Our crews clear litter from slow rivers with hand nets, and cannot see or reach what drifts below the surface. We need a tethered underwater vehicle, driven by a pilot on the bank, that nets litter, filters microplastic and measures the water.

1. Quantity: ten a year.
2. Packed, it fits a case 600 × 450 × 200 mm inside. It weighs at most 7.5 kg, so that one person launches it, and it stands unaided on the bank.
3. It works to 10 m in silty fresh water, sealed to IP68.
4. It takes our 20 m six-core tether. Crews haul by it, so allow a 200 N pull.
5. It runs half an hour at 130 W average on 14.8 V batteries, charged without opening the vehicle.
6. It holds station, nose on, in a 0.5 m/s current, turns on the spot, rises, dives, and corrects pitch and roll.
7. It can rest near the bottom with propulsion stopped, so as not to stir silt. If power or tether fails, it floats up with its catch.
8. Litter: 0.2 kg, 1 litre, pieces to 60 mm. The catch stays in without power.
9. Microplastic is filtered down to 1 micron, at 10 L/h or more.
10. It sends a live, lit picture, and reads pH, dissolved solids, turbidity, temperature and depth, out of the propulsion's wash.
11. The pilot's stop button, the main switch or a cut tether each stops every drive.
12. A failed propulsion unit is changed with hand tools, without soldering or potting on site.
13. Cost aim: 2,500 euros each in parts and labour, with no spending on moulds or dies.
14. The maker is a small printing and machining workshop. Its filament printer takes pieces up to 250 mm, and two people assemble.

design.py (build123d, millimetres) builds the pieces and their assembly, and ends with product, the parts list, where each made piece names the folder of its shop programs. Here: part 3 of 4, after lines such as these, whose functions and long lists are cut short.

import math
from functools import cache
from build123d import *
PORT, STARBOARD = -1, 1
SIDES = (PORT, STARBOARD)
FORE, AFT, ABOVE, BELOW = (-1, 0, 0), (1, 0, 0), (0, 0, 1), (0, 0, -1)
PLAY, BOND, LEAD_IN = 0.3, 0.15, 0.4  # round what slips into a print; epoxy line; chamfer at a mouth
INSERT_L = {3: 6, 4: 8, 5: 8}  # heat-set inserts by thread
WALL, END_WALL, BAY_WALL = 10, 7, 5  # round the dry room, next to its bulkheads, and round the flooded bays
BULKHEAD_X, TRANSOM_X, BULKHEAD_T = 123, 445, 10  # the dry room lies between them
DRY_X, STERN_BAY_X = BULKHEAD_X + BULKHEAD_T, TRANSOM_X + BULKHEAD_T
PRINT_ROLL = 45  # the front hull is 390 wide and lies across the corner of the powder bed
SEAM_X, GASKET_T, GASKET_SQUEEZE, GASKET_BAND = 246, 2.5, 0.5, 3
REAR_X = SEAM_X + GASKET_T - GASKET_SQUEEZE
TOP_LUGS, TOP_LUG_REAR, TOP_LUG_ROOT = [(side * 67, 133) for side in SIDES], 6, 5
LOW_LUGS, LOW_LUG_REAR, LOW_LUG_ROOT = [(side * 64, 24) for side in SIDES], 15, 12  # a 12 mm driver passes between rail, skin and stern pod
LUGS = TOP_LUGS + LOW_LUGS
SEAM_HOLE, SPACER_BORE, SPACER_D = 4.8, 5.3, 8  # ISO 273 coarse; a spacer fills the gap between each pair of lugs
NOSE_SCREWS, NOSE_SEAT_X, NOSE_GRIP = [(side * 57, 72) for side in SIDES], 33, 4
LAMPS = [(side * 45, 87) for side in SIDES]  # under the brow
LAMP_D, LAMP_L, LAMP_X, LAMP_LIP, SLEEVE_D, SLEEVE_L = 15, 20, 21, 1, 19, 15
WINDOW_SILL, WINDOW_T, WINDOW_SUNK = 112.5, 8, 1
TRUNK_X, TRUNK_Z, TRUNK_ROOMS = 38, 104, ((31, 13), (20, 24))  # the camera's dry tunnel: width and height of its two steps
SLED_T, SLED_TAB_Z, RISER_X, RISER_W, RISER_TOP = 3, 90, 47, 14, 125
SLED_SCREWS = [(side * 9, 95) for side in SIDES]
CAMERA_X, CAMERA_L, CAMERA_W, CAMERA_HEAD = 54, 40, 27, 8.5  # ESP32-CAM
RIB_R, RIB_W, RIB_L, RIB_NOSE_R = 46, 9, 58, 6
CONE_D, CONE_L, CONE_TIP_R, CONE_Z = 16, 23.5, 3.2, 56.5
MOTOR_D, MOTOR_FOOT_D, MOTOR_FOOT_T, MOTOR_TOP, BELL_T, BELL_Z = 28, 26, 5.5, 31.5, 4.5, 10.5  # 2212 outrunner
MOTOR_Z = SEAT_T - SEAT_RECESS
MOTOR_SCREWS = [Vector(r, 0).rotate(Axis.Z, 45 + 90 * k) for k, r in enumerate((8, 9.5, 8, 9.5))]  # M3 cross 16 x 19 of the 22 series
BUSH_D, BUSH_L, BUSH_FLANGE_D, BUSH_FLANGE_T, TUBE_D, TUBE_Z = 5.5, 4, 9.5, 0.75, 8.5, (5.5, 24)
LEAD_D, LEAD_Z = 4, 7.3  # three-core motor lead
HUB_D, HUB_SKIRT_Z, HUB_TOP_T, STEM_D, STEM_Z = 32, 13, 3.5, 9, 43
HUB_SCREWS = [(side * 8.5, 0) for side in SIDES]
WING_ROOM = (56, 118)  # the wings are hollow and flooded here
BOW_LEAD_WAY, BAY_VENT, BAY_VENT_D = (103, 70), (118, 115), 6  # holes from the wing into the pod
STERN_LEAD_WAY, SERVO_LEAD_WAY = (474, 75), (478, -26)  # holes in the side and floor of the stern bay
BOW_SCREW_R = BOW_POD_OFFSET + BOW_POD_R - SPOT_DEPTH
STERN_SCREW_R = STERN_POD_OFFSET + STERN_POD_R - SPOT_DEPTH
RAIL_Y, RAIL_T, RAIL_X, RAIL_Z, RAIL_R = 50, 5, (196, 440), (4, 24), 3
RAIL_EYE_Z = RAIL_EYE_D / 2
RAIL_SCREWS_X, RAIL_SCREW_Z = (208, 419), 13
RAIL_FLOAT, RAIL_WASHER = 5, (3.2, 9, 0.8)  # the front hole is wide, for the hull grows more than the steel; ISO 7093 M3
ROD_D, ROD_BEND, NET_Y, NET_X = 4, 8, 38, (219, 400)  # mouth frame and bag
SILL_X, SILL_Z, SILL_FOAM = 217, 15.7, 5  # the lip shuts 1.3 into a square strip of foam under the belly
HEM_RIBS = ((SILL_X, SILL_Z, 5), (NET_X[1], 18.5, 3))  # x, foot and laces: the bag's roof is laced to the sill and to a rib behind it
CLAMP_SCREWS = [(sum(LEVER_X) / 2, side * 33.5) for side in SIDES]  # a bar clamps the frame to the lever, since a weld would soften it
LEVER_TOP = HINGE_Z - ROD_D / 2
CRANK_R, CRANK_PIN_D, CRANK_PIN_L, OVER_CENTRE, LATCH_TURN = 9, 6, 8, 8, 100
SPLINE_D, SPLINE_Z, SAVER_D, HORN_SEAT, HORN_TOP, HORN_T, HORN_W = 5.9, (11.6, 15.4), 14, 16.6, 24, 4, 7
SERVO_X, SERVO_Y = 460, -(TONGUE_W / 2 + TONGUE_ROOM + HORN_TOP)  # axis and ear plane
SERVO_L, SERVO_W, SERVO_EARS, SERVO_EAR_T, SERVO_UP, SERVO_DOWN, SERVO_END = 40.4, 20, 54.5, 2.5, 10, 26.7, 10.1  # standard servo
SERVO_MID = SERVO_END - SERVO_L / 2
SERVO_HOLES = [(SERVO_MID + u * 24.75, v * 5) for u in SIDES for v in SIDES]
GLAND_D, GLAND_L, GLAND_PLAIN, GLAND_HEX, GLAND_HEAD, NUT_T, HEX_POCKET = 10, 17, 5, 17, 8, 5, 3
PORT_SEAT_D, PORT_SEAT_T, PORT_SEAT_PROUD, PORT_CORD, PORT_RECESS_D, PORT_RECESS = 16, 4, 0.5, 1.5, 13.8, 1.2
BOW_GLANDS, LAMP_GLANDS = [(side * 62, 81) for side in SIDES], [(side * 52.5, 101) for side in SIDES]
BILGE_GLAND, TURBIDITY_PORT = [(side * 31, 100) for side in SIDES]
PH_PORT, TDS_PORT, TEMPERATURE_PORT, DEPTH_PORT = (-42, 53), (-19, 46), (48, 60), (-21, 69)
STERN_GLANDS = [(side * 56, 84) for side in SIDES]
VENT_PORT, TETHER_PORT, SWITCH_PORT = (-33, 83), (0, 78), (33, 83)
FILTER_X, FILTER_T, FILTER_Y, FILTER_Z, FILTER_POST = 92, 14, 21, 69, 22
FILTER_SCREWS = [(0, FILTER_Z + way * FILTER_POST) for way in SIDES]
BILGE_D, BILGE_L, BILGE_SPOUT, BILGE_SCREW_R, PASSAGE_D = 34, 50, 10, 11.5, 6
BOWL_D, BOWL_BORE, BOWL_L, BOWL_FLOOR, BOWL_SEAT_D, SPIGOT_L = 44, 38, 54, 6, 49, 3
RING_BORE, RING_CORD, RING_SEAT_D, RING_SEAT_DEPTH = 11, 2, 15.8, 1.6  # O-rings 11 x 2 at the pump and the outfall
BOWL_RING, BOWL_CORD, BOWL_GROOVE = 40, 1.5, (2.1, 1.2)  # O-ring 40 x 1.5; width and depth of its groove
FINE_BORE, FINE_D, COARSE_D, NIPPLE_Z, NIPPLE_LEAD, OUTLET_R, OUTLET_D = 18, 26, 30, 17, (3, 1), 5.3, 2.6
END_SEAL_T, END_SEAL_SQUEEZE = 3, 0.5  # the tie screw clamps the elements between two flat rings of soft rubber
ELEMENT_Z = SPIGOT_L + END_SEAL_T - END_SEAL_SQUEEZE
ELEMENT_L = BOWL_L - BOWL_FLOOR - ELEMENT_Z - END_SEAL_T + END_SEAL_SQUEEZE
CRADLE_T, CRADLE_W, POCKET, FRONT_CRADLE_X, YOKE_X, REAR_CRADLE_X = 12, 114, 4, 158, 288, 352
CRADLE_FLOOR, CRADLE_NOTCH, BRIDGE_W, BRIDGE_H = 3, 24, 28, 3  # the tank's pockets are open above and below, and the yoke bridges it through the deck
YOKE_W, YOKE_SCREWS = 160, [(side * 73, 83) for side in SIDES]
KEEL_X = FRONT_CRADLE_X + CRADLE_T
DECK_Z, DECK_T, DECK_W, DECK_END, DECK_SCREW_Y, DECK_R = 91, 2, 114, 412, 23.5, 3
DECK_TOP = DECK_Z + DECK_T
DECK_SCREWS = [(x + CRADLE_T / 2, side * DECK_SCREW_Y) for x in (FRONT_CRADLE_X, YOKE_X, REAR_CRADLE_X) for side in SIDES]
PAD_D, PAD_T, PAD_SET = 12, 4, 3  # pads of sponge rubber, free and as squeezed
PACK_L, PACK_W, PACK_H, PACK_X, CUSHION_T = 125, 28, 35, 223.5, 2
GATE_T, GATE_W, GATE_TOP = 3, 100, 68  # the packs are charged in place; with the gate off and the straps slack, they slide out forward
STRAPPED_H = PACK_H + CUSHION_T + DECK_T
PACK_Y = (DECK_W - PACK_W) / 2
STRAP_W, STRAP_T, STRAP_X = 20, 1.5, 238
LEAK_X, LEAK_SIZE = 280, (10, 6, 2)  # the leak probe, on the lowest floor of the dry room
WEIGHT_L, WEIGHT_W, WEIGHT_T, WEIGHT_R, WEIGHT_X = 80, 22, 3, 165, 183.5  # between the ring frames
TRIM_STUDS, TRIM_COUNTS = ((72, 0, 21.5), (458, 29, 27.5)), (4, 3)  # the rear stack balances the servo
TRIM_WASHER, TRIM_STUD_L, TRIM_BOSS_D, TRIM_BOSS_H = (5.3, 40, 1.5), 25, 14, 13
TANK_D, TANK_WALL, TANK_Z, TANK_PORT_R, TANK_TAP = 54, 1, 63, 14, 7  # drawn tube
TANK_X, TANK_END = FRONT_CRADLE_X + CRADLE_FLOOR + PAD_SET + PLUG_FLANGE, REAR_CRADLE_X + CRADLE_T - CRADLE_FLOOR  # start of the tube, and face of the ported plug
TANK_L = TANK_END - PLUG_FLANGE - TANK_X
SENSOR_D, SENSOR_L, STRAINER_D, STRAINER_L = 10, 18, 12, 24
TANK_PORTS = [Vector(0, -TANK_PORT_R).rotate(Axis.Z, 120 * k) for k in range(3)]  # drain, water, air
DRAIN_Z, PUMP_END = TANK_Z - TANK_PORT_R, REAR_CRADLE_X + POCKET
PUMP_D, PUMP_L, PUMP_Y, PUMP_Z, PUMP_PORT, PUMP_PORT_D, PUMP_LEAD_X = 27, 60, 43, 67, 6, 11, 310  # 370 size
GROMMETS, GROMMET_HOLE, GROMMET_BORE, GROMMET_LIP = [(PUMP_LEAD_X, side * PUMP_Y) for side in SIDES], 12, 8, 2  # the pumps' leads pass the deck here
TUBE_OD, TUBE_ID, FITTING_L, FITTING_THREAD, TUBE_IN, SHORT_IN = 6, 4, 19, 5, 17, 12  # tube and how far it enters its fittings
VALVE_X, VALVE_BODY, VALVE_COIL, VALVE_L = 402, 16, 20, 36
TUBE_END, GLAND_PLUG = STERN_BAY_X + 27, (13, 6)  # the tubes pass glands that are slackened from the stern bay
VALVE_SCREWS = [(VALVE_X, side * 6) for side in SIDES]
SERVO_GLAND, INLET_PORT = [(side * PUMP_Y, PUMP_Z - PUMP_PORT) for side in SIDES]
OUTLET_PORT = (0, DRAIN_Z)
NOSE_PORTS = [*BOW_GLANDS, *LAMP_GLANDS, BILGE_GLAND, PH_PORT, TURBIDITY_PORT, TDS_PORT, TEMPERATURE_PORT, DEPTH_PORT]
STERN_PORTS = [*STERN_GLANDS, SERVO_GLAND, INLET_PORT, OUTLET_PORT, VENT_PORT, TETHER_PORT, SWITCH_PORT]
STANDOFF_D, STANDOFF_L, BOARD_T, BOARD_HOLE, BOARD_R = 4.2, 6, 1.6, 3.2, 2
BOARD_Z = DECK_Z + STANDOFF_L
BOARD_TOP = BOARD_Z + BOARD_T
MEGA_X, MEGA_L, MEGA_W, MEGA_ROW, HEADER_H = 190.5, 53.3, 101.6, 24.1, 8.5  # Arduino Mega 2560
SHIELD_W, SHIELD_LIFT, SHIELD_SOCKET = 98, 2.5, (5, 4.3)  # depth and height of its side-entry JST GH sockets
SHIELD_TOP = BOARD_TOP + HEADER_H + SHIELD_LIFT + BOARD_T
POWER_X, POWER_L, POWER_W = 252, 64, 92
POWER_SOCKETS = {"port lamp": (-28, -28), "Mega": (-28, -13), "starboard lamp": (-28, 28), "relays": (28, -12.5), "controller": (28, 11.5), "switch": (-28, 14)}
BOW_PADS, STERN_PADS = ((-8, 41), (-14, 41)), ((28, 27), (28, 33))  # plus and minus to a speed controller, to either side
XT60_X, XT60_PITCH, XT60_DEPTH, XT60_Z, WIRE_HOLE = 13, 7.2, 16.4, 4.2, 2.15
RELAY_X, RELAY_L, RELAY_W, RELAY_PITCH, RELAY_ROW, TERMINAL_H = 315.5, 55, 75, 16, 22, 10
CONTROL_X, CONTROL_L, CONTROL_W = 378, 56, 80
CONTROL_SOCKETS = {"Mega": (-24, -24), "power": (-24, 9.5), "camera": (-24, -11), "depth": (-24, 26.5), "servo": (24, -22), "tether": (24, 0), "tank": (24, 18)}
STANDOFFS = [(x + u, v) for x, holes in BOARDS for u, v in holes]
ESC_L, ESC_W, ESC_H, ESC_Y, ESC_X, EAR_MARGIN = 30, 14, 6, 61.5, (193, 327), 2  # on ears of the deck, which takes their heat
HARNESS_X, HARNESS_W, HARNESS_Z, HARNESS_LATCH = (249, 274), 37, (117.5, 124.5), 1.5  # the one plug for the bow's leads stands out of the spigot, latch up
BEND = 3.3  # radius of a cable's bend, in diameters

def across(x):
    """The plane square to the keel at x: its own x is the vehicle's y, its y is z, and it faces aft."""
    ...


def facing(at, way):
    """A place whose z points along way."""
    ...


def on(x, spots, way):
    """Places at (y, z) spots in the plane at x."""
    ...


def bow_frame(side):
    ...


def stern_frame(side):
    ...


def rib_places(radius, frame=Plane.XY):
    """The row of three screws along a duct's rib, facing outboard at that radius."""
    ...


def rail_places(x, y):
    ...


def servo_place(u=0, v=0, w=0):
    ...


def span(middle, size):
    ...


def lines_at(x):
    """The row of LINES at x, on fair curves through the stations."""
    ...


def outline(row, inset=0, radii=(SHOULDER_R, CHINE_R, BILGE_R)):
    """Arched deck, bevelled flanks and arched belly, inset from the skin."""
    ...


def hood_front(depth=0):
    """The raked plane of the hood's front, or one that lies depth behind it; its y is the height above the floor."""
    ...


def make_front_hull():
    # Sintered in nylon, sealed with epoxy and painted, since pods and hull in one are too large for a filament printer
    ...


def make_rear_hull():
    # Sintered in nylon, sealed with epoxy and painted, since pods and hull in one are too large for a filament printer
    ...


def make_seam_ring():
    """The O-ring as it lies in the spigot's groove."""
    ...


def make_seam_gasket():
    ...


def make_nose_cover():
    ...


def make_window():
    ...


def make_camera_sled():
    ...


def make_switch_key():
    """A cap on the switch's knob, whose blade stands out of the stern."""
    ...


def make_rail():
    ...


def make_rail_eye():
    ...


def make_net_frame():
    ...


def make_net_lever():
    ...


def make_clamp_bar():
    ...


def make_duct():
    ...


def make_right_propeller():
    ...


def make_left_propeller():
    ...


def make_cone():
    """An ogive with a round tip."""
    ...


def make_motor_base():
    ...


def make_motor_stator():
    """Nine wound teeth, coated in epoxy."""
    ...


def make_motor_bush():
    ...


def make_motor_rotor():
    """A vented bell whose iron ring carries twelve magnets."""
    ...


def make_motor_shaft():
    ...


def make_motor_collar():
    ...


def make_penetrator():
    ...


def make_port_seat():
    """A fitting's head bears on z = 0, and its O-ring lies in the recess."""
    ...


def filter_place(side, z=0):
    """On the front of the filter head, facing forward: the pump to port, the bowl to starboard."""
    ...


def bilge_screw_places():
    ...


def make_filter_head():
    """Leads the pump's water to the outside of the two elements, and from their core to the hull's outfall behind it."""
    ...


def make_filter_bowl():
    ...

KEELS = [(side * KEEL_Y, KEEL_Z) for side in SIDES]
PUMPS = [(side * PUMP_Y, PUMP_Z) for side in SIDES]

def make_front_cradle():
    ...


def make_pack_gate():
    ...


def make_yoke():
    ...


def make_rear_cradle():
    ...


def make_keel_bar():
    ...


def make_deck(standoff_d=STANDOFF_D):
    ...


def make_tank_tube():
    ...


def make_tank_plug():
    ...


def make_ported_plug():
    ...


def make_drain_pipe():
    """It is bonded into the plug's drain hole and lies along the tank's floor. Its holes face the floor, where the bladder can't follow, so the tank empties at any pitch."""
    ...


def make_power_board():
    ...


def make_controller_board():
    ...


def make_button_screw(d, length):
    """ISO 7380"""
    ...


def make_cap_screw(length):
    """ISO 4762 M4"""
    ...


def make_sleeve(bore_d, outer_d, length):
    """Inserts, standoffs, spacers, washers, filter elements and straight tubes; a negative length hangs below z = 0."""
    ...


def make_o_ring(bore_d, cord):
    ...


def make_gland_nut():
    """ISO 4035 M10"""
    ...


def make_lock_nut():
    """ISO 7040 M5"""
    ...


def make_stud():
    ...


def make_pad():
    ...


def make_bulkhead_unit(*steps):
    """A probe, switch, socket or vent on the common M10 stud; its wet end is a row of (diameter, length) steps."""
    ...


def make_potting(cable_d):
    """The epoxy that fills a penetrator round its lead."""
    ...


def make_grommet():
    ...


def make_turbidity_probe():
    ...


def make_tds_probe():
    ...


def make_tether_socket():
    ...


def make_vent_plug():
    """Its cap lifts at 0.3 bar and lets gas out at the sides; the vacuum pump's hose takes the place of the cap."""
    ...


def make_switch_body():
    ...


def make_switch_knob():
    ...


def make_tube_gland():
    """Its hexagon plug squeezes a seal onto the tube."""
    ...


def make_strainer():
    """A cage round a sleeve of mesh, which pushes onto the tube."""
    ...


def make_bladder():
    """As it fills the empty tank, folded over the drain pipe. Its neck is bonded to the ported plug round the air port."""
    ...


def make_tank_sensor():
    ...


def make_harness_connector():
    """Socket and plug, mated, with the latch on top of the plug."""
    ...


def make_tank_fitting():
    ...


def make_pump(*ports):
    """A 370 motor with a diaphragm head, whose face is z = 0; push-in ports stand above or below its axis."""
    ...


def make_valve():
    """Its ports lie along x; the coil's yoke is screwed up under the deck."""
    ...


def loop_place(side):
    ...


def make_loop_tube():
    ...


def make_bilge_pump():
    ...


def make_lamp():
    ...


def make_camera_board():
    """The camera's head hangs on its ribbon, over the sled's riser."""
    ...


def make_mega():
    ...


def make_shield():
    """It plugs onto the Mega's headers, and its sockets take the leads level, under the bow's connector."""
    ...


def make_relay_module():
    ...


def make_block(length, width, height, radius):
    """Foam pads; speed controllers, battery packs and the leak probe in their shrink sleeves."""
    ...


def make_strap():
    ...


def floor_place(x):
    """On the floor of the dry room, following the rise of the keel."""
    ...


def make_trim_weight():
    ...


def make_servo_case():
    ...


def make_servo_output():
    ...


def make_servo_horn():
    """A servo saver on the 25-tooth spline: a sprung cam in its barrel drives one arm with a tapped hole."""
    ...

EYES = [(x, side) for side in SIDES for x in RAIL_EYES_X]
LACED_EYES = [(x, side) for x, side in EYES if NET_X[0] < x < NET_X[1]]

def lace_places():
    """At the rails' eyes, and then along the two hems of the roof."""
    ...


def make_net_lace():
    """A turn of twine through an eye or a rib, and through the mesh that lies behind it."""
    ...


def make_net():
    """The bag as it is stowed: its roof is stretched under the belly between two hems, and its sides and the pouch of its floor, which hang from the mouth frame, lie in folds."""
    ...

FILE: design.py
# ---------------------------------------------------------------- wiring

WET_END, DRY_END, TRANSOM_END = BULKHEAD_X - GLAND_HEAD, BULKHEAD_X + GLAND_L, STERN_BAY_X - GLAND_L
SHIELD_LANE, RELAY_TOP, ESC_Z = SHIELD_TOP + SHIELD_SOCKET[1] / 2, BOARD_TOP + TERMINAL_H, DECK_TOP + ESC_H / 2
LOW_LANE, LANE, HIGH_LANE = 110, 116, 120  # heights at which the leads run over the boards
HOOKUP_D, SIGNAL_D, WIRE_D, TWIN_D, BATTERY_D = 1.6, 2.2, 2.6, 3, 3.4
PIN_PITCH, TERMINAL_PITCH = 2.5, 5  # JST XH, and the relays' screw terminals
RELAY_PINS = ("spare", "compressor", "coil plus", "coil minus", "common", "bilge pump", "valve", "ballast pump")  # of the power board's socket, from port; the loads return here
HARNESS_PITCH, HARNESS_LANE = 4, 121


def lead(d, finish, *corners):
    """A cable along straight runs, with its corners rounded."""
    corners = [Vector(p) for p in corners]
    ways = [(b - a).normalized() for a, b in zip(corners, corners[1:])]
    stops = [(corners[0], ways[0])]
    for p, a, b in zip(corners[1:], ways, ways[1:]):
        half = math.radians(a.get_angle(b)) / 2
        cut, bulge = BEND * d * math.tan(half), BEND * d * (1 / math.cos(half) - 1)
        stops += [(p - a * cut, a), (p + (b - a).normalized() * bulge, (a + b).normalized()), (p + b * cut, b)] if half > 0.01 else []
    stops.append((corners[-1], ways[-1]))
    stops = [stop for stop, after in zip(stops, stops[1:]) if (after[0] - stop[0]).length > 0.5] + stops[-1:]
    return {"d": d, "finish": f"{finish} rubber", "through": [["hull", [round(v, 2) for v in p], [round(v, 3) for v in way]] for p, way in stops]}


def into(socket, lane):
    """The last two corners of a lead that drops into an upright socket; reversed, they start one."""
    x, y, z = socket
    return [(x, y, lane), (x, y, z)]


def power(name):
    return POWER_X + POWER_SOCKETS[name][0], POWER_SOCKETS[name][1], BOARD_TOP


def control(name):
    return CONTROL_X + CONTROL_SOCKETS[name][0], CONTROL_SOCKETS[name][1], BOARD_TOP


def shield(y):
    """The last two corners of a lead that runs level into a socket at the shield's aft edge."""
    return [(MEGA_X + MEGA_L / 2 + 8, y, SHIELD_LANE), (MEGA_X + MEGA_L / 2, y, SHIELD_LANE)]


def relay_pin(name):
    x, y, z = power("relays")
    return x, y + (RELAY_PINS.index(name) - (len(RELAY_PINS) - 1) / 2) * PIN_PITCH, z


def common(channel, wire):
    """A relay's common terminal, which takes two wires side by side."""
    return RELAY_X + RELAY_ROW - 2, (channel - 2.5) * RELAY_PITCH + wire * (HOOKUP_D + 0.2) / 2, RELAY_TOP


def contact(channel):
    """The terminal that the relay joins to its common one."""
    return RELAY_X + RELAY_ROW + 2, (channel - 2.5) * RELAY_PITCH + TERMINAL_PITCH, RELAY_TOP


def jumper(d, start, end, lane, colour="grey"):
    return lead(d, colour, *into(start, lane)[::-1], *into(end, lane))


def harness(way):
    """The front and the rear mouth of one of the connector's nine ways, counted from the middle."""
    return [Vector(x, way * HARNESS_PITCH, HARNESS_LANE) for x in HARNESS_X]


def layer(d):
    """How far a lead runs on from its stud before it has turned square to it."""
    return BEND * d + 0.1


def side_leads(side):
    """Motor, supply and signal leads of the two speed controllers on one side, and its lamp, battery and two probes.

    The bights in the motor leads let the front hull come off and the chassis come out as far as their plugs; that in the lamp's lead frees the nose cover.
    """
    at = lambda x, y, z: (x, side * y, z)
    bow, stern = [frame(side).from_local_coords for frame in (bow_frame, stern_frame)]
    way_y, way_z = BOW_LEAD_WAY[0] - LEAD_D, BOW_LEAD_WAY[1] - LEAD_D
    aft_x, aft_z = STERN_LEAD_WAY[0] + LEAD_D + 1, STERN_LEAD_WAY[1] + LEAD_D
    (gland_y, gland_z), (stern_y, stern_z), lamp, lamp_gland = BOW_GLANDS[1], STERN_GLANDS[1], LAMPS[1], LAMP_GLANDS[1]
    (bow_in, bow_out), (stern_out, stern_in), (front, rear) = *[span(x, ESC_L) for x in ESC_X], harness(4 * side)
    motor, turn_x, bow_x, stern_x = (-MOTOR_FOOT_D / 2, 0, LEAD_Z), WET_END - 18, DRY_END + layer(LEAD_D), TRANSOM_END - layer(LEAD_D) - (1 + (side > 0)) * LEAD_D + 2
    leads = [
        lead(LEAD_D, "black", bow(motor), bow((-51, 0, LEAD_Z)), at(DRY_X + 3, way_y, way_z), at(turn_x, way_y, way_z), at(turn_x, gland_y, gland_z),
             at(bow_x, gland_y, gland_z), at(bow_x, 3, gland_z - 8), at(bow_x, 3, gland_z + 22), at(bow_x, ESC_Y, ESC_Z), at(bow_in, ESC_Y, ESC_Z)),
        lead(LEAD_D, "black", stern(motor), stern((-41, 0, LEAD_Z)), at(aft_x, 79, aft_z), at(aft_x, stern_y, stern_z),
             at(stern_x, stern_y, stern_z), at(stern_x, 24, 70), at(stern_x, -18, 70), at(stern_x, -18, 99), at(stern_x, ESC_Y - 2.5, ESC_Z), at(stern_in, ESC_Y, ESC_Z)),
        lead(SIGNAL_D, "white", at(MEGA_X, ESC_Y - 2, ESC_Z + ESC_H / 2), at(MEGA_X, ESC_Y - 2, SHIELD_LANE), at(MEGA_X, SHIELD_W / 2, SHIELD_LANE)),
        lead(SIGNAL_D, "white", at(ESC_X[1] + 10, ESC_Y - 2, ESC_Z + ESC_H / 2), at(ESC_X[1] + 10, ESC_Y - 2, LOW_LANE + 2), at(RELAY_X, 47, SHIELD_LANE), at(STRAP_X, 43, SHIELD_LANE), *shield(side * 43)),
        lead(TWIN_D, "black", at(LAMP_X + LAMP_L, *lamp), at(WING_ROOM[0], *lamp), at(WING_ROOM[1] - 8, 114, 82), at(WING_ROOM[1] - 8, 114, 104), at(turn_x - 9, *lamp_gland),
             at(DRY_END + 7, *lamp_gland), at(FRONT_CRADLE_X, 38, LANE + 1), at(MEGA_X, abs(front.Y), HARNESS_LANE), front),
        lead(TWIN_D, "black", rear, rear + (10, 0, 0), at(rear.X + 10, 36, LANE), at(POWER_X, 31, LOW_LANE + 2), *into(power("port lamp" if side < 0 else "starboard lamp"), LOW_LANE)),
    ]
    for port, way, reach, y in zip((PH_PORT, TDS_PORT) if side < 0 else (TURBIDITY_PORT, TEMPERATURE_PORT), (3, 2), (14, 18), (37, 40)):
        front, rear = harness(way * side)
        x = DRY_END + layer(SIGNAL_D) + (port == TURBIDITY_PORT) * SIGNAL_D
        leads += [
            lead(SIGNAL_D, "blue", (DRY_END, *port), (x, *port), (x, front.Y, HARNESS_LANE), front),
            lead(SIGNAL_D, "blue", rear, rear + (reach, 0, 0), at(rear.X + reach, y + 2, HIGH_LANE), at(POWER_X, y, HIGH_LANE - 1), *shield(side * y)),
        ]
    for colour, way, bow_pad, stern_pad in zip(("red", "black"), (1, -1), BOW_PADS, STERN_PADS):
        y, x = ESC_Y + 2.5 * way, POWER_X + XT60_X + side * way * XT60_PITCH / 2
        leads += [
            lead(WIRE_D, colour, at(bow_out, y, ESC_Z), at(bow_out + 5, y, ESC_Z), at(bow_out + 17, y - 5, LOW_LANE - 2), *into(at(POWER_X + bow_pad[0], bow_pad[1], BOARD_TOP), LOW_LANE - 2)),
            lead(WIRE_D, colour, at(stern_out, 2 * ESC_Y - y, ESC_Z), at(stern_out - 5, 2 * ESC_Y - y, ESC_Z), at(stern_out - 19, 2 * ESC_Y - y - 8, LOW_LANE - 2),
                 *into(at(POWER_X + stern_pad[0], stern_pad[1], BOARD_TOP), LOW_LANE - 2)),
            lead(BATTERY_D, colour, at(x, DECK_W / 2, PUMP_Z + 12), at(x, DECK_W / 2 + 12, PUMP_Z + 12), at(x, DECK_W / 2 + 12, BOARD_TOP + XT60_Z), at(x, POWER_W / 2 - XT60_DEPTH, BOARD_TOP + XT60_Z)),
        ]
    return leads


def relay_leads():
    """Plus goes to the four common terminals and from each contact to its load; each load returns to the power board."""
    coils, cross_x, valve_x = RELAY_X - RELAY_ROW, PUMP_LEAD_X - 7, DECK_END + HOOKUP_D + 0.5
    pump = lambda side, way: (PUMP_LEAD_X + way * HOOKUP_D, side * PUMP_Y, PUMP_Z + PUMP_D / 2)
    valve = lambda side, lane: [(VALVE_X, side * VALVE_COIL / 2 - side, PUMP_Z + 9), *[(x, side * (VALVE_COIL / 2 + 5), z) for x, z in ((VALVE_X, PUMP_Z + 9), (valve_x, PUMP_Z + 9), (valve_x, lane))]]
    bilge = [harness(-1)[1] + (0, way * HOOKUP_D / 2, 0) for way in SIDES]
    return [
        *[jumper(HOOKUP_D, relay_pin(name), (coils, relay_pin(name)[1], RELAY_TOP), LANE - 2, colour) for name, colour in (("coil plus", "red"), ("coil minus", "black"))],
        lead(HOOKUP_D, "red", *into(relay_pin("common"), LANE)[::-1], (cross_x, relay_pin("common")[1], LANE), (RELAY_X, common(1, -1)[1], LANE), *into(common(1, -1), LANE)),
        *[jumper(HOOKUP_D, common(k, 1), common(k + 1, -1), LANE - 2, "red") for k in (1, 2, 3)],
        jumper(HOOKUP_D, pump(PORT, 1), contact(1), LANE + 2, "red"),
        jumper(HOOKUP_D, pump(STARBOARD, 1), contact(4), LANE, "red"),
        jumper(HOOKUP_D, pump(PORT, -1), relay_pin("compressor"), LOW_LANE + 1.5, "black"),
        lead(HOOKUP_D, "black", *into(pump(STARBOARD, -1), LOW_LANE + 1)[::-1], (cross_x, relay_pin("ballast pump")[1], LOW_LANE + 1), *into(relay_pin("ballast pump"), LOW_LANE + 1)),
        lead(HOOKUP_D, "red", *valve(STARBOARD, LOW_LANE + 4), *into(contact(3), LOW_LANE + 4)),
        lead(HOOKUP_D, "black", *valve(PORT, LANE + 2), (CONTROL_X + 12, -17, LANE + 2), (CONTROL_X - 18, -17, LANE + 1), (RELAY_X, -6.5, LANE), *into(relay_pin("valve"), LANE)),
        lead(HOOKUP_D, "red", bilge[1], bilge[1] + (RELAY_L, 0, 0), (CONTROL_X, -14, HIGH_LANE + 1), (CONTROL_X, -3, HIGH_LANE - 2), *into(contact(2), HIGH_LANE - 2)),
        lead(HOOKUP_D, "black", bilge[0], bilge[0] + (RELAY_L, 0, 0), (bilge[0].X + RELAY_L, -17, HIGH_LANE), (cross_x, -9, HIGH_LANE - 2), *into(relay_pin("bilge pump"), HIGH_LANE - 2)),
    ]


def leak_lead():
    """It lies on the wall between two frames, clear of the chassis, and plugs in ahead of the seam."""
    wall = outline(lines_at(LEAK_X), WALL + HOOKUP_D + 0.2).outer_wire()
    near = lambda y, z: (LEAK_X, *tuple(wall.closest_points(Vertex(y, z, 0))[0])[:2])
    return lead(HOOKUP_D, "blue", near(LEAK_SIZE[1] / 2, 32), near(24, 33), near(44, 37), near(51, 42), near(83, 77), near(83, 88), near(66, 111),
                (HARNESS_X[1] - 4, 55, LANE), (POWER_X, 46, LANE - 1), *shield(46))


def other_leads():
    """Leads that run aft from the connector overshoot their sockets, and those from the transom lie in bights, so that bow and chassis can be drawn off."""
    rise_x, bilge_x, far_x, sensor_x = DRY_END + layer(TWIN_D), FILTER_X - BILGE_L + 10, CONTROL_X + 2, TANK_END + SENSOR_L
    switch_x, servo_x, tether_x = [TRANSOM_END - layer(d) for d in (SIGNAL_D, TWIN_D, BATTERY_D)]
    servo, floor = servo_place(SERVO_MID - 10, SERVO_W / 2, 3).position, Vector(SERVO_X - SERVO_MID + 10, SERVO_Y + 3, 43)
    bilge, camera, depth = [harness(way) for way in (-1, 0, 1)]
    mega_x, mega_y, _ = power("Mega")
    return [
        lead(SIGNAL_D, "blue", (DRY_END, *DEPTH_PORT), (rise_x, *DEPTH_PORT), (rise_x, 4, 90), (rise_x, depth[0].Y, HARNESS_LANE), depth[0]),
        lead(SIGNAL_D, "blue", depth[1], depth[1] + (35, 0, 0), (far_x, 48, LANE + 1), (far_x, control("depth")[1], LANE + 1), *into(control("depth"), LANE + 1)),
        lead(TWIN_D, "black", (bilge_x, -FILTER_Y, FILTER_Z + BILGE_D / 2), (bilge_x, -FILTER_Y - 4, FILTER_Z + BILGE_D / 2 + 8), (FILTER_X - 16, *BILGE_GLAND), (rise_x, *BILGE_GLAND),
             (rise_x + 3, bilge[0].Y - 2, LOW_LANE + 3), (FRONT_CRADLE_X + 16, bilge[0].Y, HARNESS_LANE), bilge[0]),
        lead(SIGNAL_D, "grey", (CAMERA_X + CAMERA_L, 0, TRUNK_Z + 8), (DRY_END, 0, TRUNK_Z + 8), (FRONT_CRADLE_X, 0, HARNESS_LANE), camera[0]),
        lead(SIGNAL_D, "grey", camera[1], (RELAY_X, 0, HARNESS_LANE), (far_x + 6, 3, HIGH_LANE), (far_x + 6, -13, LOW_LANE + 2), *into(control("camera"), LOW_LANE + 2)),
        *[lead(HOOKUP_D, colour, *into((mega_x, y, BOARD_TOP), SHIELD_LANE)[::-1], shield(y)[1]) for colour, y in (("red", mega_y - PIN_PITCH), ("black", mega_y), ("white", mega_y + PIN_PITCH))],
        lead(SIGNAL_D, "grey", shield(-1)[1], (HARNESS_X[1], -1, SHIELD_LANE), (HARNESS_X[1] + 9, -1, LANE + 1), *into((RELAY_X - RELAY_ROW, -1, RELAY_TOP), LANE + 1)),
        lead(SIGNAL_D, "grey", shield(2.5)[1], (YOKE_X, 2.5, SHIELD_LANE), (PUMP_LEAD_X - 6, 2.5, LANE), (CONTROL_X - 30, 2.5, LANE), (CONTROL_X - 10, -5, LOW_LANE - 1), (CONTROL_X - 9, control("Mega")[1], LOW_LANE - 1), *into(control("Mega"), LOW_LANE - 1)),
        lead(TWIN_D, "grey", *into(power("controller"), LANE + 1)[::-1], *into(control("power"), LANE + 1)),
        lead(SIGNAL_D, "blue", (sensor_x, 0, TANK_Z), (sensor_x + 8, 0, TANK_Z), (sensor_x + 8, 0, 82), (sensor_x + 8, 19, 82), (DECK_END + 2, 19, 82), (DECK_END + 5, 18, LOW_LANE), *into(control("tank"), LOW_LANE)),
        lead(SIGNAL_D, "grey", (TRANSOM_END, *SWITCH_PORT), (switch_x, *SWITCH_PORT), (switch_x, SWITCH_PORT[0], 58), (switch_x, 12, 58), (switch_x, 12, LANE), (DECK_END - 12, 6, LANE + 0.5),
             (PUMP_LEAD_X - 6, 6, LANE + 0.5), (YOKE_X, 6, SHIELD_LANE), (POWER_X, 6, SHIELD_LANE), *into(power("switch"), SHIELD_LANE)),
        lead(BATTERY_D, "yellow", (TRANSOM_END, *TETHER_PORT), (tether_x, *TETHER_PORT), (tether_x, -34, 76), (tether_x, -34, 104), (tether_x, 30, 106), (far_x - 8, 30, LOW_LANE),
             (far_x - 8, 0, LOW_LANE), *into(control("tether"), LOW_LANE)),
        lead(TWIN_D, "black", servo, floor, (floor.X, *SERVO_GLAND), (servo_x, *SERVO_GLAND), (servo_x + 3, 3, 63), (servo_x + 3, 3, 109), (servo_x, -43, 109),
             (far_x - 8, -43, LOW_LANE + 1), (far_x - 8, -22, LOW_LANE + 1), *into(control("servo"), LOW_LANE + 1)),
        leak_lead(),
    ]


# ---------------------------------------------------------------- assembly

THRUSTERS = {"port bow": bow_frame(PORT), "starboard bow": bow_frame(STARBOARD), "starboard stern": stern_frame(STARBOARD), "port stern": stern_frame(PORT)}
FRAMES = [frame.location for frame in THRUSTERS.values()]
NOSE_FITTINGS = ["Penetrator-1", "Penetrator-2", "Penetrator-3", "Penetrator-4", "Penetrator-5", "pH probe-1", "Turbidity probe-1", "TDS probe-1", "Temperature probe-1", "Depth sensor-1"]
STERN_FITTINGS = ["Penetrator-6", "Penetrator-7", "Penetrator-8", "Tube gland-1", "Tube gland-2", "Vent plug-1", "Tether socket-1", "Main switch-1"]
POTTINGS = {f"Penetrator-{n}": f"{name}-{k}" for name, numbers in (("Motor lead potting", (1, 2, 6, 7)), ("Lead potting", (3, 4, 5, 8))) for k, n in enumerate(numbers, 1)}
MOTOR = "flooded brushless outrunner motor 2212, 500 KV, 14.8 V, 12 A, sensorless"
SWITCH = "watertight rotary switch 26 V 5 A, IP68, with detents, M10 bulkhead"
SERVO = "underwater servo, standard size, oil-filled, rated 30 m, 5 V, 1.5 N m, with ball bearings and potentiometer"
ORANGE, GREEN = "#ff7f0e", "#5fe86a"


def copies(name, count, first=1):
    return [f"{name}-{k}" for k in range(first, first + count)]


def put(names, way=None, travel=30):
    names = [names] if isinstance(names, str) else names
    return {"put": names, "from": list(way), "travel": travel} if way else {"put": names}


def steer(name, *moves):
    return {"put": [name], "path": [list(move) for move in moves]}


def group(name, *steps):
    return {"group": name, "steps": list(steps)}


def made(folder, material, finish, **more):
    return {"folder": folder, "material": material, "finish": finish, **more}


def unit(name, material, finish, grams, *threads, **more):
    return {"bought": name, "material": material, "finish": finish, "grams": grams, **({"threads": list(threads)} if threads else {}), **more}


def thread(male, d, start, end):
    return {"male": male, "d": d, "pitch": {3: 0.5, 4: 0.7, 5: 0.8, 10: 1.5}[d], "from": list(start), "to": list(end)}


def stainless(name):
    return {"bought": name, "material": "stainless steel 316", "finish": "stainless steel"}


def gland_steps(names, ports, first, out, target):
    """The seats are bonded in first. Each penetrator is potted on its lead, and each fitting takes its O-ring, comes in through the bay's mouth and is held by a nut from the dry side."""
    seats, steps = [], []
    for k, (name, (y, z)) in enumerate(zip(names, ports), first):
        ty, tz = target(y, z)
        aside = [(0, ty - y, tz - z)] if (ty, tz) != (y, z) else []
        way_in = [(out * (GLAND_L + HEX_POCKET + 1), 0, 0), *aside, (out * 140, 0, 0)]
        parts = [name, "Main switch knob-1"] if name == "Main switch-1" else name
        potting = [{"put": [POTTINGS[name]], "in_place": "poured"}] if name in POTTINGS else []
        seats.append(steer(f"Port seat-{k}", *way_in))
        steps += [group(f"fitting {k}", put(parts), *potting, put(f"Port O-ring-{k}", (-out, 0, 0))), steer(f"@fitting {k}", *way_in), put(f"Port nut-{k}", (-out, 0, 0), 220)]
    return seats + steps


def thruster_steps(k, frame, propeller, pod_screws):
    inlet, outlet, outboard = [tuple(round(v, 4) for v in way) for way in (frame.z_dir, -frame.z_dir, frame.x_dir)]
    motor = [f"Motor {part}-{k}" for part in ("base", "stator", "rotor", "shaft", "collar")] + copies("Motor bush", 2, 2 * k - 1)
    return [
        group(f"cone {k}", put(f"Cone-{k}"), put(f"Cone insert, thread lock-{k}", outlet)),
        group(f"thruster {k}", put(f"Duct-{k}"), put(copies("Duct insert", 3, 3 * k - 2), outboard), put(motor, inlet, 80), put(copies("Motor screw, thread lock", 4, 4 * k - 3), outlet),
              put(propeller, inlet, 70), put(copies("Hub screw, thread lock", 2, 2 * k - 1), inlet, 50), put(f"@cone {k}", inlet)),
        put(f"@thruster {k}", outlet, 90), put(pod_screws, outboard),
    ]


if __name__ == "__main__":
    insert3, insert4, insert5 = [make_sleeve(d, d + 1, -INSERT_L[d]) for d in (3, 4, 5)]
    m3x6, m3x8, m3x10, m3x12, m3x20 = [make_button_screw(3, length) for length in (6, 8, 10, 12, 20)]
    m4x14, m4x16, m4x20, m4x25 = make_button_screw(4, 14), make_button_screw(4, 16), make_cap_screw(20), make_cap_screw(25)
    ring, nut, penetrator, tube_gland = make_o_ring(RING_BORE, RING_CORD), make_gland_nut(), make_penetrator(), make_tube_gland()
    port_seat, port_ring, element_seal = make_port_seat(), make_o_ring(GLAND_D, PORT_CORD), make_sleeve(FINE_BORE, COARSE_D, END_SEAL_T)
    duct, cone, right_propeller, left_propeller = make_duct(), make_cone(), make_right_propeller(), make_left_propeller()
    motor_base, stator, bush, rotor, shaft, collar = make_motor_base(), make_motor_stator(), make_motor_bush(), make_motor_rotor(), make_motor_shaft(), make_motor_collar()
    lamp, pad, keel_bar, fitting, loop, strap = make_lamp(), make_pad(), make_keel_bar(), make_tank_fitting(), make_loop_tube(), make_strap()
    standoff, esc, pack = make_sleeve(3, STANDOFF_D, STANDOFF_L), make_block(ESC_L, ESC_W, ESC_H, 1), make_block(PACK_L, PACK_W, PACK_H, 1)
    grommet, cushion, thick_potting, thin_potting = make_grommet(), make_block(PACK_L, PACK_W, CUSHION_T, 0.3), make_potting(LEAD_D), make_potting(TWIN_D)
    trim_stud, trim_washer, trim_nut, trims = make_stud(), make_sleeve(*TRIM_WASHER), make_lock_nut(), [facing(at, BELOW) for at in TRIM_STUDS]
    lace, rail, eye, washer, spacer = make_net_lace(), make_rail(), make_rail_eye(), make_sleeve(*RAIL_WASHER), make_sleeve(SPACER_BORE, SPACER_D, REAR_X - SEAM_X)
    nose = lambda spot: facing((BULKHEAD_X, *spot), FORE)
    stern = lambda spot: facing((STERN_BAY_X, *spot), AFT)
    ports = [*map(nose, NOSE_PORTS), *map(stern, STERN_PORTS)]
    horn = servo_place() * Rot(0, 0, -90 - OVER_CENTRE)
    tank_tubes, pump_tubes, valve_tubes = TANK_END + FITTING_L - TUBE_IN, PUMP_END + FITTING_L - TUBE_IN, span(VALVE_X, VALVE_L - 2 * SHORT_IN)
    tube = lambda start, end: make_sleeve(TUBE_ID, TUBE_OD, end - start)
    assembly = Compound(children=[
        Rot(-PRINT_ROLL, 0, 0) * make_front_hull(),  # Front hull-1
        Location() * make_rear_hull(),  # Rear hull-1
        across(SEAM_X - GASKET_SQUEEZE / 2).location * make_seam_gasket(),  # Seam gasket-1
        *[place * insert4 for place in on(SEAM_X, LUGS, AFT)],  # Seam insert
        *[place * m4x16 for place in on(REAR_X + TOP_LUG_REAR, TOP_LUGS, AFT)],  # Seam screw
        *[place * m4x25 for place in on(REAR_X + LOW_LUG_REAR, LOW_LUGS, AFT)],  # Lower seam screw
        *[place * spacer for place in on(SEAM_X, LUGS, AFT)],  # Seam spacer
        Location() * make_seam_ring(),  # Seam O-ring-1
        Location() * make_nose_cover(),  # Nose cover-1
        *[place * insert3 for place in on(NOSE_SEAT_X, NOSE_SCREWS, FORE)],  # Nose insert
        *[place * m3x10 for place in on(NOSE_SEAT_X - NOSE_GRIP, NOSE_SCREWS, FORE)],  # Nose screw
        *[place * lamp for place in on(LAMP_X, LAMPS, FORE)],  # Lamp
        hood_front(WINDOW_SUNK).location * make_window(),  # Window-1
        Location() * make_camera_sled(),  # Camera sled-1
        Location() * make_camera_board(),  # Camera board-1
        *[place * insert3 for place in on(DRY_X, SLED_SCREWS, AFT)],  # Sled insert
        *[place * m3x8 for place in on(DRY_X + SLED_T, SLED_SCREWS, AFT)],  # Sled screw
        Location() * make_harness_connector(),  # Harness connector-1
        *[Plane.XZ.offset(y).location * rail for y in (RAIL_Y, -RAIL_Y - RAIL_T)],  # Rail
        *[facing((x, side * RAIL_Y, RAIL_EYE_Z), (0, side, 0)) * eye for x, side in EYES],  # Rail eye
        *[place * insert3 for x in RAIL_SCREWS_X for place in rail_places(x, RAIL_Y)],  # Rail insert
        *[place * washer for place in rail_places(RAIL_SCREWS_X[0], RAIL_Y + RAIL_T)],  # Rail washer
        *[place * m3x12 for place in rail_places(RAIL_SCREWS_X[0], RAIL_Y + RAIL_T + RAIL_WASHER[2])],  # Front rail screw

        *[place * m3x10 for place in rail_places(RAIL_SCREWS_X[1], RAIL_Y + RAIL_T)],  # Rear rail screw
        *[frame * duct for frame in FRAMES],  # Duct
        *[frame * place * insert3 for frame in FRAMES for place in rib_places(RIB_R)],  # Duct insert
        *[frame * place * m3x12 for frame in FRAMES[:2] for place in rib_places(BOW_SCREW_R)],  # Bow pod screw, thread lock
        *[frame * place * m3x8 for frame in FRAMES[2:] for place in rib_places(STERN_SCREW_R)],  # Stern pod screw, thread lock
        *[frame * motor_base for frame in FRAMES],  # Motor base
        *[frame * stator for frame in FRAMES],  # Motor stator
        *[frame * facing((0, 0, z), way) * bush for frame in FRAMES for z, way in zip(TUBE_Z, (BELOW, ABOVE))],  # Motor bush
        *[frame * rotor for frame in FRAMES],  # Motor rotor
        *[frame * shaft for frame in FRAMES],  # Motor shaft
        *[frame * collar for frame in FRAMES],  # Motor collar
        *[frame * facing(p, BELOW) * m3x8 for frame in FRAMES for p in MOTOR_SCREWS],  # Motor screw, thread lock
        *[frame * right_propeller for frame in FRAMES[::2]],  # Right propeller
        *[frame * left_propeller for frame in FRAMES[1::2]],  # Left propeller
        *[frame * Pos(x, y, MOTOR_TOP + HUB_TOP_T) * m3x8 for frame in FRAMES for x, y in HUB_SCREWS],  # Hub screw, thread lock
        *[frame * Pos(0, 0, CONE_Z) * cone for frame in FRAMES],  # Cone
        *[frame * facing((0, 0, CONE_Z), BELOW) * insert4 for frame in FRAMES],  # Cone insert, thread lock
        *[place * penetrator for place in [*map(nose, NOSE_PORTS[:5]), *map(stern, STERN_PORTS[:3])]],  # Penetrator
        *[place * thick_potting for place in [*map(nose, BOW_GLANDS), *map(stern, STERN_GLANDS)]],  # Motor lead potting
        *[place * thin_potting for place in [*map(nose, LAMP_GLANDS), nose(BILGE_GLAND), stern(SERVO_GLAND)]],  # Lead potting
        nose(DEPTH_PORT) * make_bulkhead_unit((12, 3)),  # Depth sensor-1
        nose(PH_PORT) * make_bulkhead_unit((12, 38), (8, 6)),  # pH probe-1
        nose(TURBIDITY_PORT) * make_turbidity_probe(),  # Turbidity probe-1
        nose(TDS_PORT) * make_tds_probe(),  # TDS probe-1
        nose(TEMPERATURE_PORT) * make_bulkhead_unit((6, 30)),  # Temperature probe-1
        *[stern(spot) * tube_gland for spot in (INLET_PORT, OUTLET_PORT)],  # Tube gland
        stern(VENT_PORT) * make_vent_plug(),  # Vent plug-1
        stern(TETHER_PORT) * make_tether_socket(),  # Tether socket-1
        stern(SWITCH_PORT) * make_switch_body(),  # Main switch-1
        stern(SWITCH_PORT) * make_switch_knob(),  # Main switch knob-1
        stern(SWITCH_PORT) * make_switch_key(),  # Switch key-1
        *[place * port_seat for place in ports],  # Port seat
        *[place * Pos(0, 0, -PORT_RECESS / 2) * port_ring for place in ports],  # Port O-ring
        *[place * Pos(0, 0, -BULKHEAD_T - NUT_T) * nut for place in ports],  # Port nut
        Location() * make_filter_head(),  # Filter head-1
        *[place * insert4 for place in [*on(FILTER_X + FILTER_T, FILTER_SCREWS, FORE), filter_place(STARBOARD, NIPPLE_Z)]],  # Filter insert
        *[place * m4x20 for place in on(FILTER_X, FILTER_SCREWS, FORE)],  # Filter screw
        filter_place(PORT) * make_bilge_pump(),  # Bilge pump-1
        filter_place(PORT, -RING_SEAT_DEPTH / 2) * ring,  # Bilge O-ring-1
        filter_place(STARBOARD, -FILTER_T - RING_SEAT_DEPTH / 2) * ring,  # Outfall O-ring-1
        *[place * m3x20 for place in bilge_screw_places()],  # Bilge screw
        *[filter_place(STARBOARD, z - END_SEAL_SQUEEZE / 2) * element_seal for z in (SPIGOT_L, ELEMENT_Z + ELEMENT_L)],  # Element seal
        filter_place(STARBOARD, ELEMENT_Z) * make_sleeve(FINE_BORE, FINE_D, ELEMENT_L),  # Fine filter-1
        filter_place(STARBOARD, ELEMENT_Z) * make_sleeve(FINE_D + PLAY, COARSE_D, ELEMENT_L),  # Coarse filter-1
        filter_place(STARBOARD, -BOWL_GROOVE[1] / 2) * make_o_ring(BOWL_RING, BOWL_CORD),  # Bowl O-ring-1
        filter_place(STARBOARD) * make_filter_bowl(),  # Filter bowl-1
        filter_place(STARBOARD, BOWL_L) * make_sleeve(4.3, 9, 0.8),  # Bowl washer-1
        filter_place(STARBOARD, BOWL_L + 0.8) * make_cap_screw(45),  # Bowl screw-1
        Location() * make_front_cradle(),  # Front cradle-1
        across(FRONT_CRADLE_X - GATE_T).location * make_pack_gate(),  # Pack gate-1
        Location() * make_yoke(),  # Yoke-1
        Location() * make_rear_cradle(),  # Rear cradle-1
        *[Pos(KEEL_X, y, z) * keel_bar for y, z in KEELS],  # Keel bar
        *[place * m4x20 for place in on(FRONT_CRADLE_X - GATE_T, KEELS, FORE) + on(REAR_CRADLE_X + CRADLE_T, KEELS, AFT)],  # Keel screw
        *[place * insert4 for place in on(YOKE_X + CRADLE_T, YOKE_SCREWS, FORE)],  # Yoke insert
        *[place * m4x20 for place in on(YOKE_X, YOKE_SCREWS, FORE)],  # Yoke screw
        *[place * pad for place in on(FRONT_CRADLE_X + CRADLE_FLOOR, [(0, TANK_Z)], FORE) + on(PUMP_END - PUMP_L - PAD_SET, PUMPS, FORE)],  # Rubber pad
        facing((TANK_X, 0, TANK_Z), AFT) * make_tank_tube(),  # Tank tube-1
        facing((TANK_X, 0, TANK_Z), FORE) * make_tank_plug(),  # Tank plug-1
        facing((TANK_X + TANK_L, 0, TANK_Z), AFT) * make_ported_plug(),  # Ported tank plug-1
        facing((TANK_X + TANK_L, 0, TANK_Z), AFT) * make_bladder(),  # Air bladder-1
        facing((TANK_X + TANK_L, 0, TANK_Z), AFT) * make_drain_pipe(),  # Drain pipe-1
        *[facing((TANK_END, p.X, TANK_Z + p.Y), AFT) * fitting for p in TANK_PORTS[:2]],  # Tank fitting
        facing((TANK_END, TANK_PORTS[2].X, TANK_Z + TANK_PORTS[2].Y), AFT) * fitting,  # Check valve-1
        facing((TANK_END, 0, TANK_Z), AFT) * make_tank_sensor(),  # Tank sensor-1
        facing((PUMP_END, *PUMPS[0]), AFT) * make_pump(1),  # Compressor-1
        facing((PUMP_END, *PUMPS[1]), AFT) * make_pump(1, -1),  # Ballast pump-1
        Pos(VALVE_X, 0, DRAIN_Z) * make_valve(),  # Solenoid valve-1
        *[Pos(x, y, DECK_TOP) * m3x6 for x, y in VALVE_SCREWS],  # Valve screw
        *[loop_place(side) * loop for side in SIDES],  # Loop tube
        facing((pump_tubes, *INLET_PORT), AFT) * tube(pump_tubes, TUBE_END),  # Inlet tube-1
        facing((TUBE_END - SHORT_IN, *INLET_PORT), AFT) * make_strainer(),  # Inlet strainer-1
        facing((tank_tubes, *OUTLET_PORT), AFT) * tube(tank_tubes, valve_tubes[0]),  # Drain tube-1
        facing((valve_tubes[1], *OUTLET_PORT), AFT) * tube(valve_tubes[1], TUBE_END),  # Outlet tube-1
        Pos(0, 0, DECK_Z) * make_deck(),  # Deck-1
        *[Pos(x, y, DECK_Z) * insert3 for x, y in DECK_SCREWS],  # Deck insert
        *[Pos(x, y, DECK_TOP) * m3x8 for x, y in DECK_SCREWS],  # Deck screw
        *[Pos(x, y, DECK_Z) * standoff for x, y in STANDOFFS],  # Standoff
        *[Pos(x, y, BOARD_TOP) * m3x6 for x, y in STANDOFFS],  # Board screw
        Pos(MEGA_X, 0, BOARD_Z) * make_mega(),  # Sensor board-1
        Pos(MEGA_X, 0, BOARD_Z) * make_shield(),  # Sensor shield-1
        Pos(POWER_X, 0, BOARD_Z) * make_power_board(),  # Power board-1
        Pos(RELAY_X, 0, BOARD_Z) * make_relay_module(),  # Relay module-1
        Pos(CONTROL_X, 0, BOARD_Z) * make_controller_board(),  # Controller board-1
        *[Pos(x, side * ESC_Y, DECK_TOP) * esc for x in ESC_X for side in SIDES],  # Speed controller
        *[Pos(x, y, DECK_TOP) * grommet for x, y in GROMMETS],  # Grommet
        *[Pos(PACK_X, side * PACK_Y, DECK_Z - CUSHION_T) * cushion for side in SIDES],  # Foam pad
        *[Pos(PACK_X, side * PACK_Y, DECK_TOP - STRAPPED_H) * pack for side in SIDES],  # Battery
        *[Pos(STRAP_X, side * PACK_Y, DECK_TOP - STRAPPED_H / 2) * strap for side in SIDES],  # Battery strap
        floor_place(LEAK_X) * make_block(*LEAK_SIZE, 0.5),  # Leak probe-1
        floor_place(WEIGHT_X) * make_trim_weight(),  # Trim weight-1
        *[place * insert5 for place in trims],  # Trim insert
        *[place * Pos(0, 0, TRIM_STUD_L - INSERT_L[5] - 1) * trim_stud for place in trims],  # Trim stud, thread lock
        *[place * Pos(0, 0, k * TRIM_WASHER[2]) * trim_washer for place, count in zip(trims, TRIM_COUNTS) for k in range(count)],  # Trim washer
        *[place * Pos(0, 0, count * TRIM_WASHER[2]) * trim_nut for place, count in zip(trims, TRIM_COUNTS)],  # Trim nut
        servo_place() * make_servo_case(),  # Servo case-1
        servo_place() * make_servo_output(),  # Servo output-1
        horn * make_servo_horn(),  # Servo horn-1
        servo_place(w=HORN_SEAT) * m3x6,  # Horn screw, thread lock-1
        *[servo_place(u, v) * insert3 for u, v in SERVO_HOLES],  # Servo insert
        *[servo_place(u, v, SERVO_EAR_T) * m3x8 for u, v in SERVO_HOLES],  # Servo screw
        horn * Pos(CRANK_R, 0, HORN_TOP) * make_sleeve(3.2, CRANK_PIN_D, CRANK_PIN_L),  # Latch pin-1
        horn * Pos(CRANK_R, 0, HORN_TOP + CRANK_PIN_L) * m3x12,  # Latch pin screw, thread lock-1
        Location() * make_net_frame(),  # Net frame-1
        Pos(0, 0, LEVER_TOP - RAIL_T) * make_net_lever(),  # Net lever-1
        Pos(0, 0, LEVER_TOP + ROD_D) * make_clamp_bar(),  # Clamp bar-1
        *[Pos(x, y, LEVER_TOP + ROD_D + RAIL_T) * m4x14 for x, y in CLAMP_SCREWS],  # Clamp screw, thread lock
        Pos(NET_X[0] + ROD_D / 2, 0, SILL_Z - SILL_FOAM) * make_block(SILL_FOAM, 2 * NET_Y, SILL_FOAM, 0.5),  # Sill strip-1
        Location() * make_net(),  # Net-1
        *[place * lace for place in lace_places()],  # Net lace
    ])

    stud = thread(True, GLAND_D, (0, 0, -GLAND_PLAIN), (0, 0, -GLAND_L))
    tank_thread = thread(True, 5, (0, 0, 0), (0, 0, -FITTING_THREAD))
    propellers = [f"{hand} propeller-{k}" for k in (1, 2) for hand in ("Right", "Left")]
    spins = [f"{name} propeller" for name in THRUSTERS]
    pod_screws = [copies(f"{end} pod screw, thread lock", 3, first) for end in ("Bow", "Stern") for first in (1, 4)]
    thrusters = [thruster_steps(k, *parts) for k, parts in enumerate(zip(THRUSTERS.values(), propellers, pod_screws), 1)]
    eyes = copies("Rail eye", len(EYES))
    welded = {f"Rail-{k}": [name for name, (_, at) in zip(eyes, EYES) if at == side] for k, side in enumerate(SIDES, 1)}
    cradles = ["Front cradle-1", "Yoke-1", "Rear cradle-1"]
    pressed = {  # inserts are set hot and hold by their knurl, standoffs are clinched, the shield's pins are gripped by the headers, and the horn sits on a spline under its screw
        "Front hull-1": [*copies("Seam insert", 4), *copies("Nose insert", 2), *copies("Sled insert", 2), *copies("Rail insert", 2), *copies("Filter insert", 2), "Trim insert-1"],
        "Rear hull-1": [*copies("Rail insert", 2, 3), *copies("Yoke insert", 2), *copies("Servo insert", 4), "Trim insert-2"],
        "Sensor board-1": ["Sensor shield-1"],
        "Filter head-1": ["Filter insert-3"],
        "Deck-1": copies("Standoff", len(STANDOFFS)),
        "Servo output-1": ["Servo horn-1"],
        **{f"Duct-{k}": copies("Duct insert", 3, 3 * k - 2) for k in range(1, 5)},
        **{f"Cone-{k}": [f"Cone insert, thread lock-{k}"] for k in range(1, 5)},
        **{name: copies("Deck insert", 2, 2 * k + 1) for k, name in enumerate(cradles)},
    }
    glued = {  # epoxy, but heat-conducting tape under the speed controllers, which a wedge parts, and their own adhesive on the pads
        "Front hull-1": ["Window-1", "Harness connector-1", "Sill strip-1", "Trim weight-1", *copies("Port seat", len(NOSE_PORTS))],
        "Rear hull-1": [*copies("Seam spacer", 4), "Leak probe-1", *copies("Port seat", len(STERN_PORTS), len(NOSE_PORTS) + 1)],
        "Main switch knob-1": ["Switch key-1"],
        "Nose cover-1": copies("Lamp", 2),
        "Camera sled-1": ["Camera board-1"],
        "Tank tube-1": ["Tank plug-1", "Ported tank plug-1"],
        "Front cradle-1": ["Rubber pad-1"],
        "Yoke-1": copies("Rubber pad", 2, 2),
        "Ported tank plug-1": ["Air bladder-1", "Drain pipe-1"],
        "Deck-1": [*copies("Speed controller", 4), *copies("Foam pad", 2)],
        **{name: [potting] for name, potting in POTTINGS.items()},
    }
    plugged = {  # the tubes are gripped by push-in collets and by the glands' seals, which let go again
        "Loop tube-1": ["Check valve-1", "Compressor-1"],
        "Loop tube-2": ["Tank fitting-2", "Ballast pump-1"],
        "Inlet tube-1": ["Ballast pump-1", "Tube gland-1", "Inlet strainer-1"],
        "Drain tube-1": ["Tank fitting-1", "Solenoid valve-1"],
        "Outlet tube-1": ["Solenoid valve-1", "Tube gland-2"],
    }
    anchors = [*(eyes[EYES.index(spot)] for spot in LACED_EYES), *(hull for hull, (_, _, count) in zip(("Front hull-1", "Rear hull-1"), HEM_RIBS) for _ in range(count))]
    laces = copies("Net lace", len(anchors))
    laced = {
        **{f"Battery strap-{k}": [f"Battery-{k}", "Deck-1"] for k in (1, 2)},  # closed by hook and loop, not by a knot
        **{name: ["Net-1", anchor] for name, anchor in zip(laces, anchors)},
    }
    to_port, to_starboard = (0, PORT, 0), (0, STARBOARD, 0)

    product = {
        "name": "Hydrone underwater remotely operated vehicle (ROV)",
        "yearly": 10,
        "balances": True,  # it swims
        "pieces": {
            "Front hull": made("front_hull", "PA12", f"{ORANGE} paint"),
            "Rear hull": made("rear_hull", "PA12", f"{ORANGE} paint"),
            "Seam gasket": made("seam_gasket", "silicone", "dark grey rubber"),
            "Nose cover": made("nose_cover", "PA12", f"{ORANGE} paint"),
            "Window": made("window", "acrylic", "#26282a plastic"),
            "Camera sled": made("camera_sled", "PA12", "black plastic"),
            "Switch key": made("switch_key", "PA12", "black plastic"),
            "Rail": made("rail", "stainless steel 316", f"{ORANGE} paint"),
            "Rail eye": made("rail_eye", "stainless steel 316", f"{ORANGE} paint"),
            "Duct": made("duct", "PA12", f"{GREEN} paint"),
            "Right propeller": made("right_propeller", "PA12", f"{GREEN} paint"),
            "Left propeller": made("left_propeller", "PA12", f"{GREEN} paint"),
            "Cone": made("cone", "PA12", f"{ORANGE} paint"),
            "Penetrator": made("penetrator", "aluminium 6061-T6", "black anodised aluminium", threads=[stud]),
            "Port seat": made("port_seat", "aluminium 6061-T6", "black anodised aluminium"),
            "Filter head": made("filter_head", "PA12", "black plastic"),
            "Filter bowl": made("filter_bowl", "acrylic", "clear"),
            "Front cradle": made("front_cradle", "PETG", "grey plastic"),
            "Pack gate": made("pack_gate", "PETG", "grey plastic"),
            "Yoke": made("yoke", "PETG", "grey plastic"),
            "Rear cradle": made("rear_cradle", "PETG", "grey plastic"),
            "Keel bar": made("keel_bar", "stainless steel 304", "stainless steel"),
            "Tank tube": made("tank_tube", "aluminium 6061-T6", "anodised aluminium"),
            "Tank plug": made("tank_plug", "aluminium 6061-T6", "anodised aluminium"),
            "Ported tank plug": made("ported_plug", "aluminium 6061-T6", "anodised aluminium"),
            "Drain pipe": made("drain_pipe", "stainless steel 316", "stainless steel"),
            "Deck": made("deck", "aluminium 5052-H32", "aluminium"),
            "Power board": made("power_board", "FR4", "green plastic"),
            "Controller board": made("controller_board", "FR4", "green plastic"),
            "Net frame": made("net_frame", "stainless spring steel 301", "black paint"),
            "Net lever": made("net_lever", "stainless steel 316", "black paint"),
            "Clamp bar": made("clamp_bar", "stainless steel 316", "black paint"),
            **{f"{name} insert": {"bought": "INSERT M3x6"} for name in ("Nose", "Sled", "Rail", "Duct", "Deck", "Servo")},
            **{f"{name} insert": {"bought": "INSERT M4x8"} for name in ("Seam", "Filter", "Yoke")},
            "Cone insert, thread lock": {"bought": "INSERT M4x8"},  # the thrusters reverse, so no hand of thread would stay tight by itself
            **{f"{name} screw": stainless(f"ISO7380 M3x{length}") for length, names in ((6, ("Valve", "Board")), (8, ("Sled", "Deck", "Servo")), (10, ("Nose", "Rear rail")), (12, ("Front rail",))) for name in names},
            **{f"{name} screw, thread lock": stainless(f"ISO7380 M3x{length}") for length, names in ((6, ("Horn",)), (8, ("Stern pod", "Motor", "Hub")), (12, ("Bow pod", "Latch pin"))) for name in names},
            **{f"{name} screw": stainless("ISO4762 M4x20") for name in ("Filter", "Keel", "Yoke")},
            "Bilge screw": stainless("ISO7380 M3x20"),
            "Seam screw": stainless("ISO7380 M4x16"),
            "Clamp screw, thread lock": stainless("ISO7380 M4x14"),
            "Bowl screw": stainless("ISO4762 M4x45"),
            "Lower seam screw": stainless("ISO4762 M4x25"),
            "Seam O-ring": unit("O-ring 135 x 5, 50 Shore A, greased", "rubber NBR", "black rubber", 10),
            "Trim insert": {"bought": "INSERT M5x8"},
            "Trim stud, thread lock": stainless("ROD M5x25"),
            "Trim nut": stainless("ISO7040 M5"),
            "Trim washer": unit("mudguard washer 5.3 x 40 x 1.5", "stainless steel 316", "stainless steel", 14.8),
            "Port nut": stainless("ISO4035 M10"),
            "Standoff": {"bought": "STANDOFF M3x6"},
            "Bowl washer": {"bought": "NYLON M4"},
            "Rubber pad": unit("self-adhesive pad of sponge rubber 12 x 4", "foam", "black foam", 0.1),
            "Rail washer": unit("large washer ISO 7093 M3", "stainless steel 316", "stainless steel", 0.35),
            "Seam spacer": unit("nylon spacer M5 x 2, outside 8", "PA6", "dark grey plastic", 0.06),
            "Harness connector": unit("wire-to-wire connector, 26 poles in two rows, 2.5 mm pitch, 3 A, keyed and latched", "PA6", "black plastic", 9),
            "Port O-ring": {"bought": "ORING 10x1.5", "material": "rubber NBR"},
            **{f"{name} O-ring": {"bought": "ORING 11x2", "material": "rubber NBR"} for name in ("Bilge", "Outfall")},
            "Bowl O-ring": {"bought": "ORING 40x1.5", "material": "rubber NBR"},
            "Motor base": unit(MOTOR, "aluminium", "black anodised aluminium", 8, *[thread(False, 3, (p.X, p.Y, MOTOR_Z), (p.X, p.Y, MOTOR_Z + MOTOR_FOOT_T)) for p in MOTOR_SCREWS]),
            "Motor stator": unit(MOTOR, "electrical steel and copper, epoxy coated", "copper", 25),
            "Motor bush": unit(MOTOR, "acetal (POM)", "light grey plastic", 0.2),
            "Motor rotor": unit(MOTOR, "aluminium, coated iron ring and magnets", "black anodised aluminium", 25, *[thread(False, 3, (x, y, MOTOR_TOP), (x, y, MOTOR_TOP - BELL_T)) for x, y in HUB_SCREWS]),
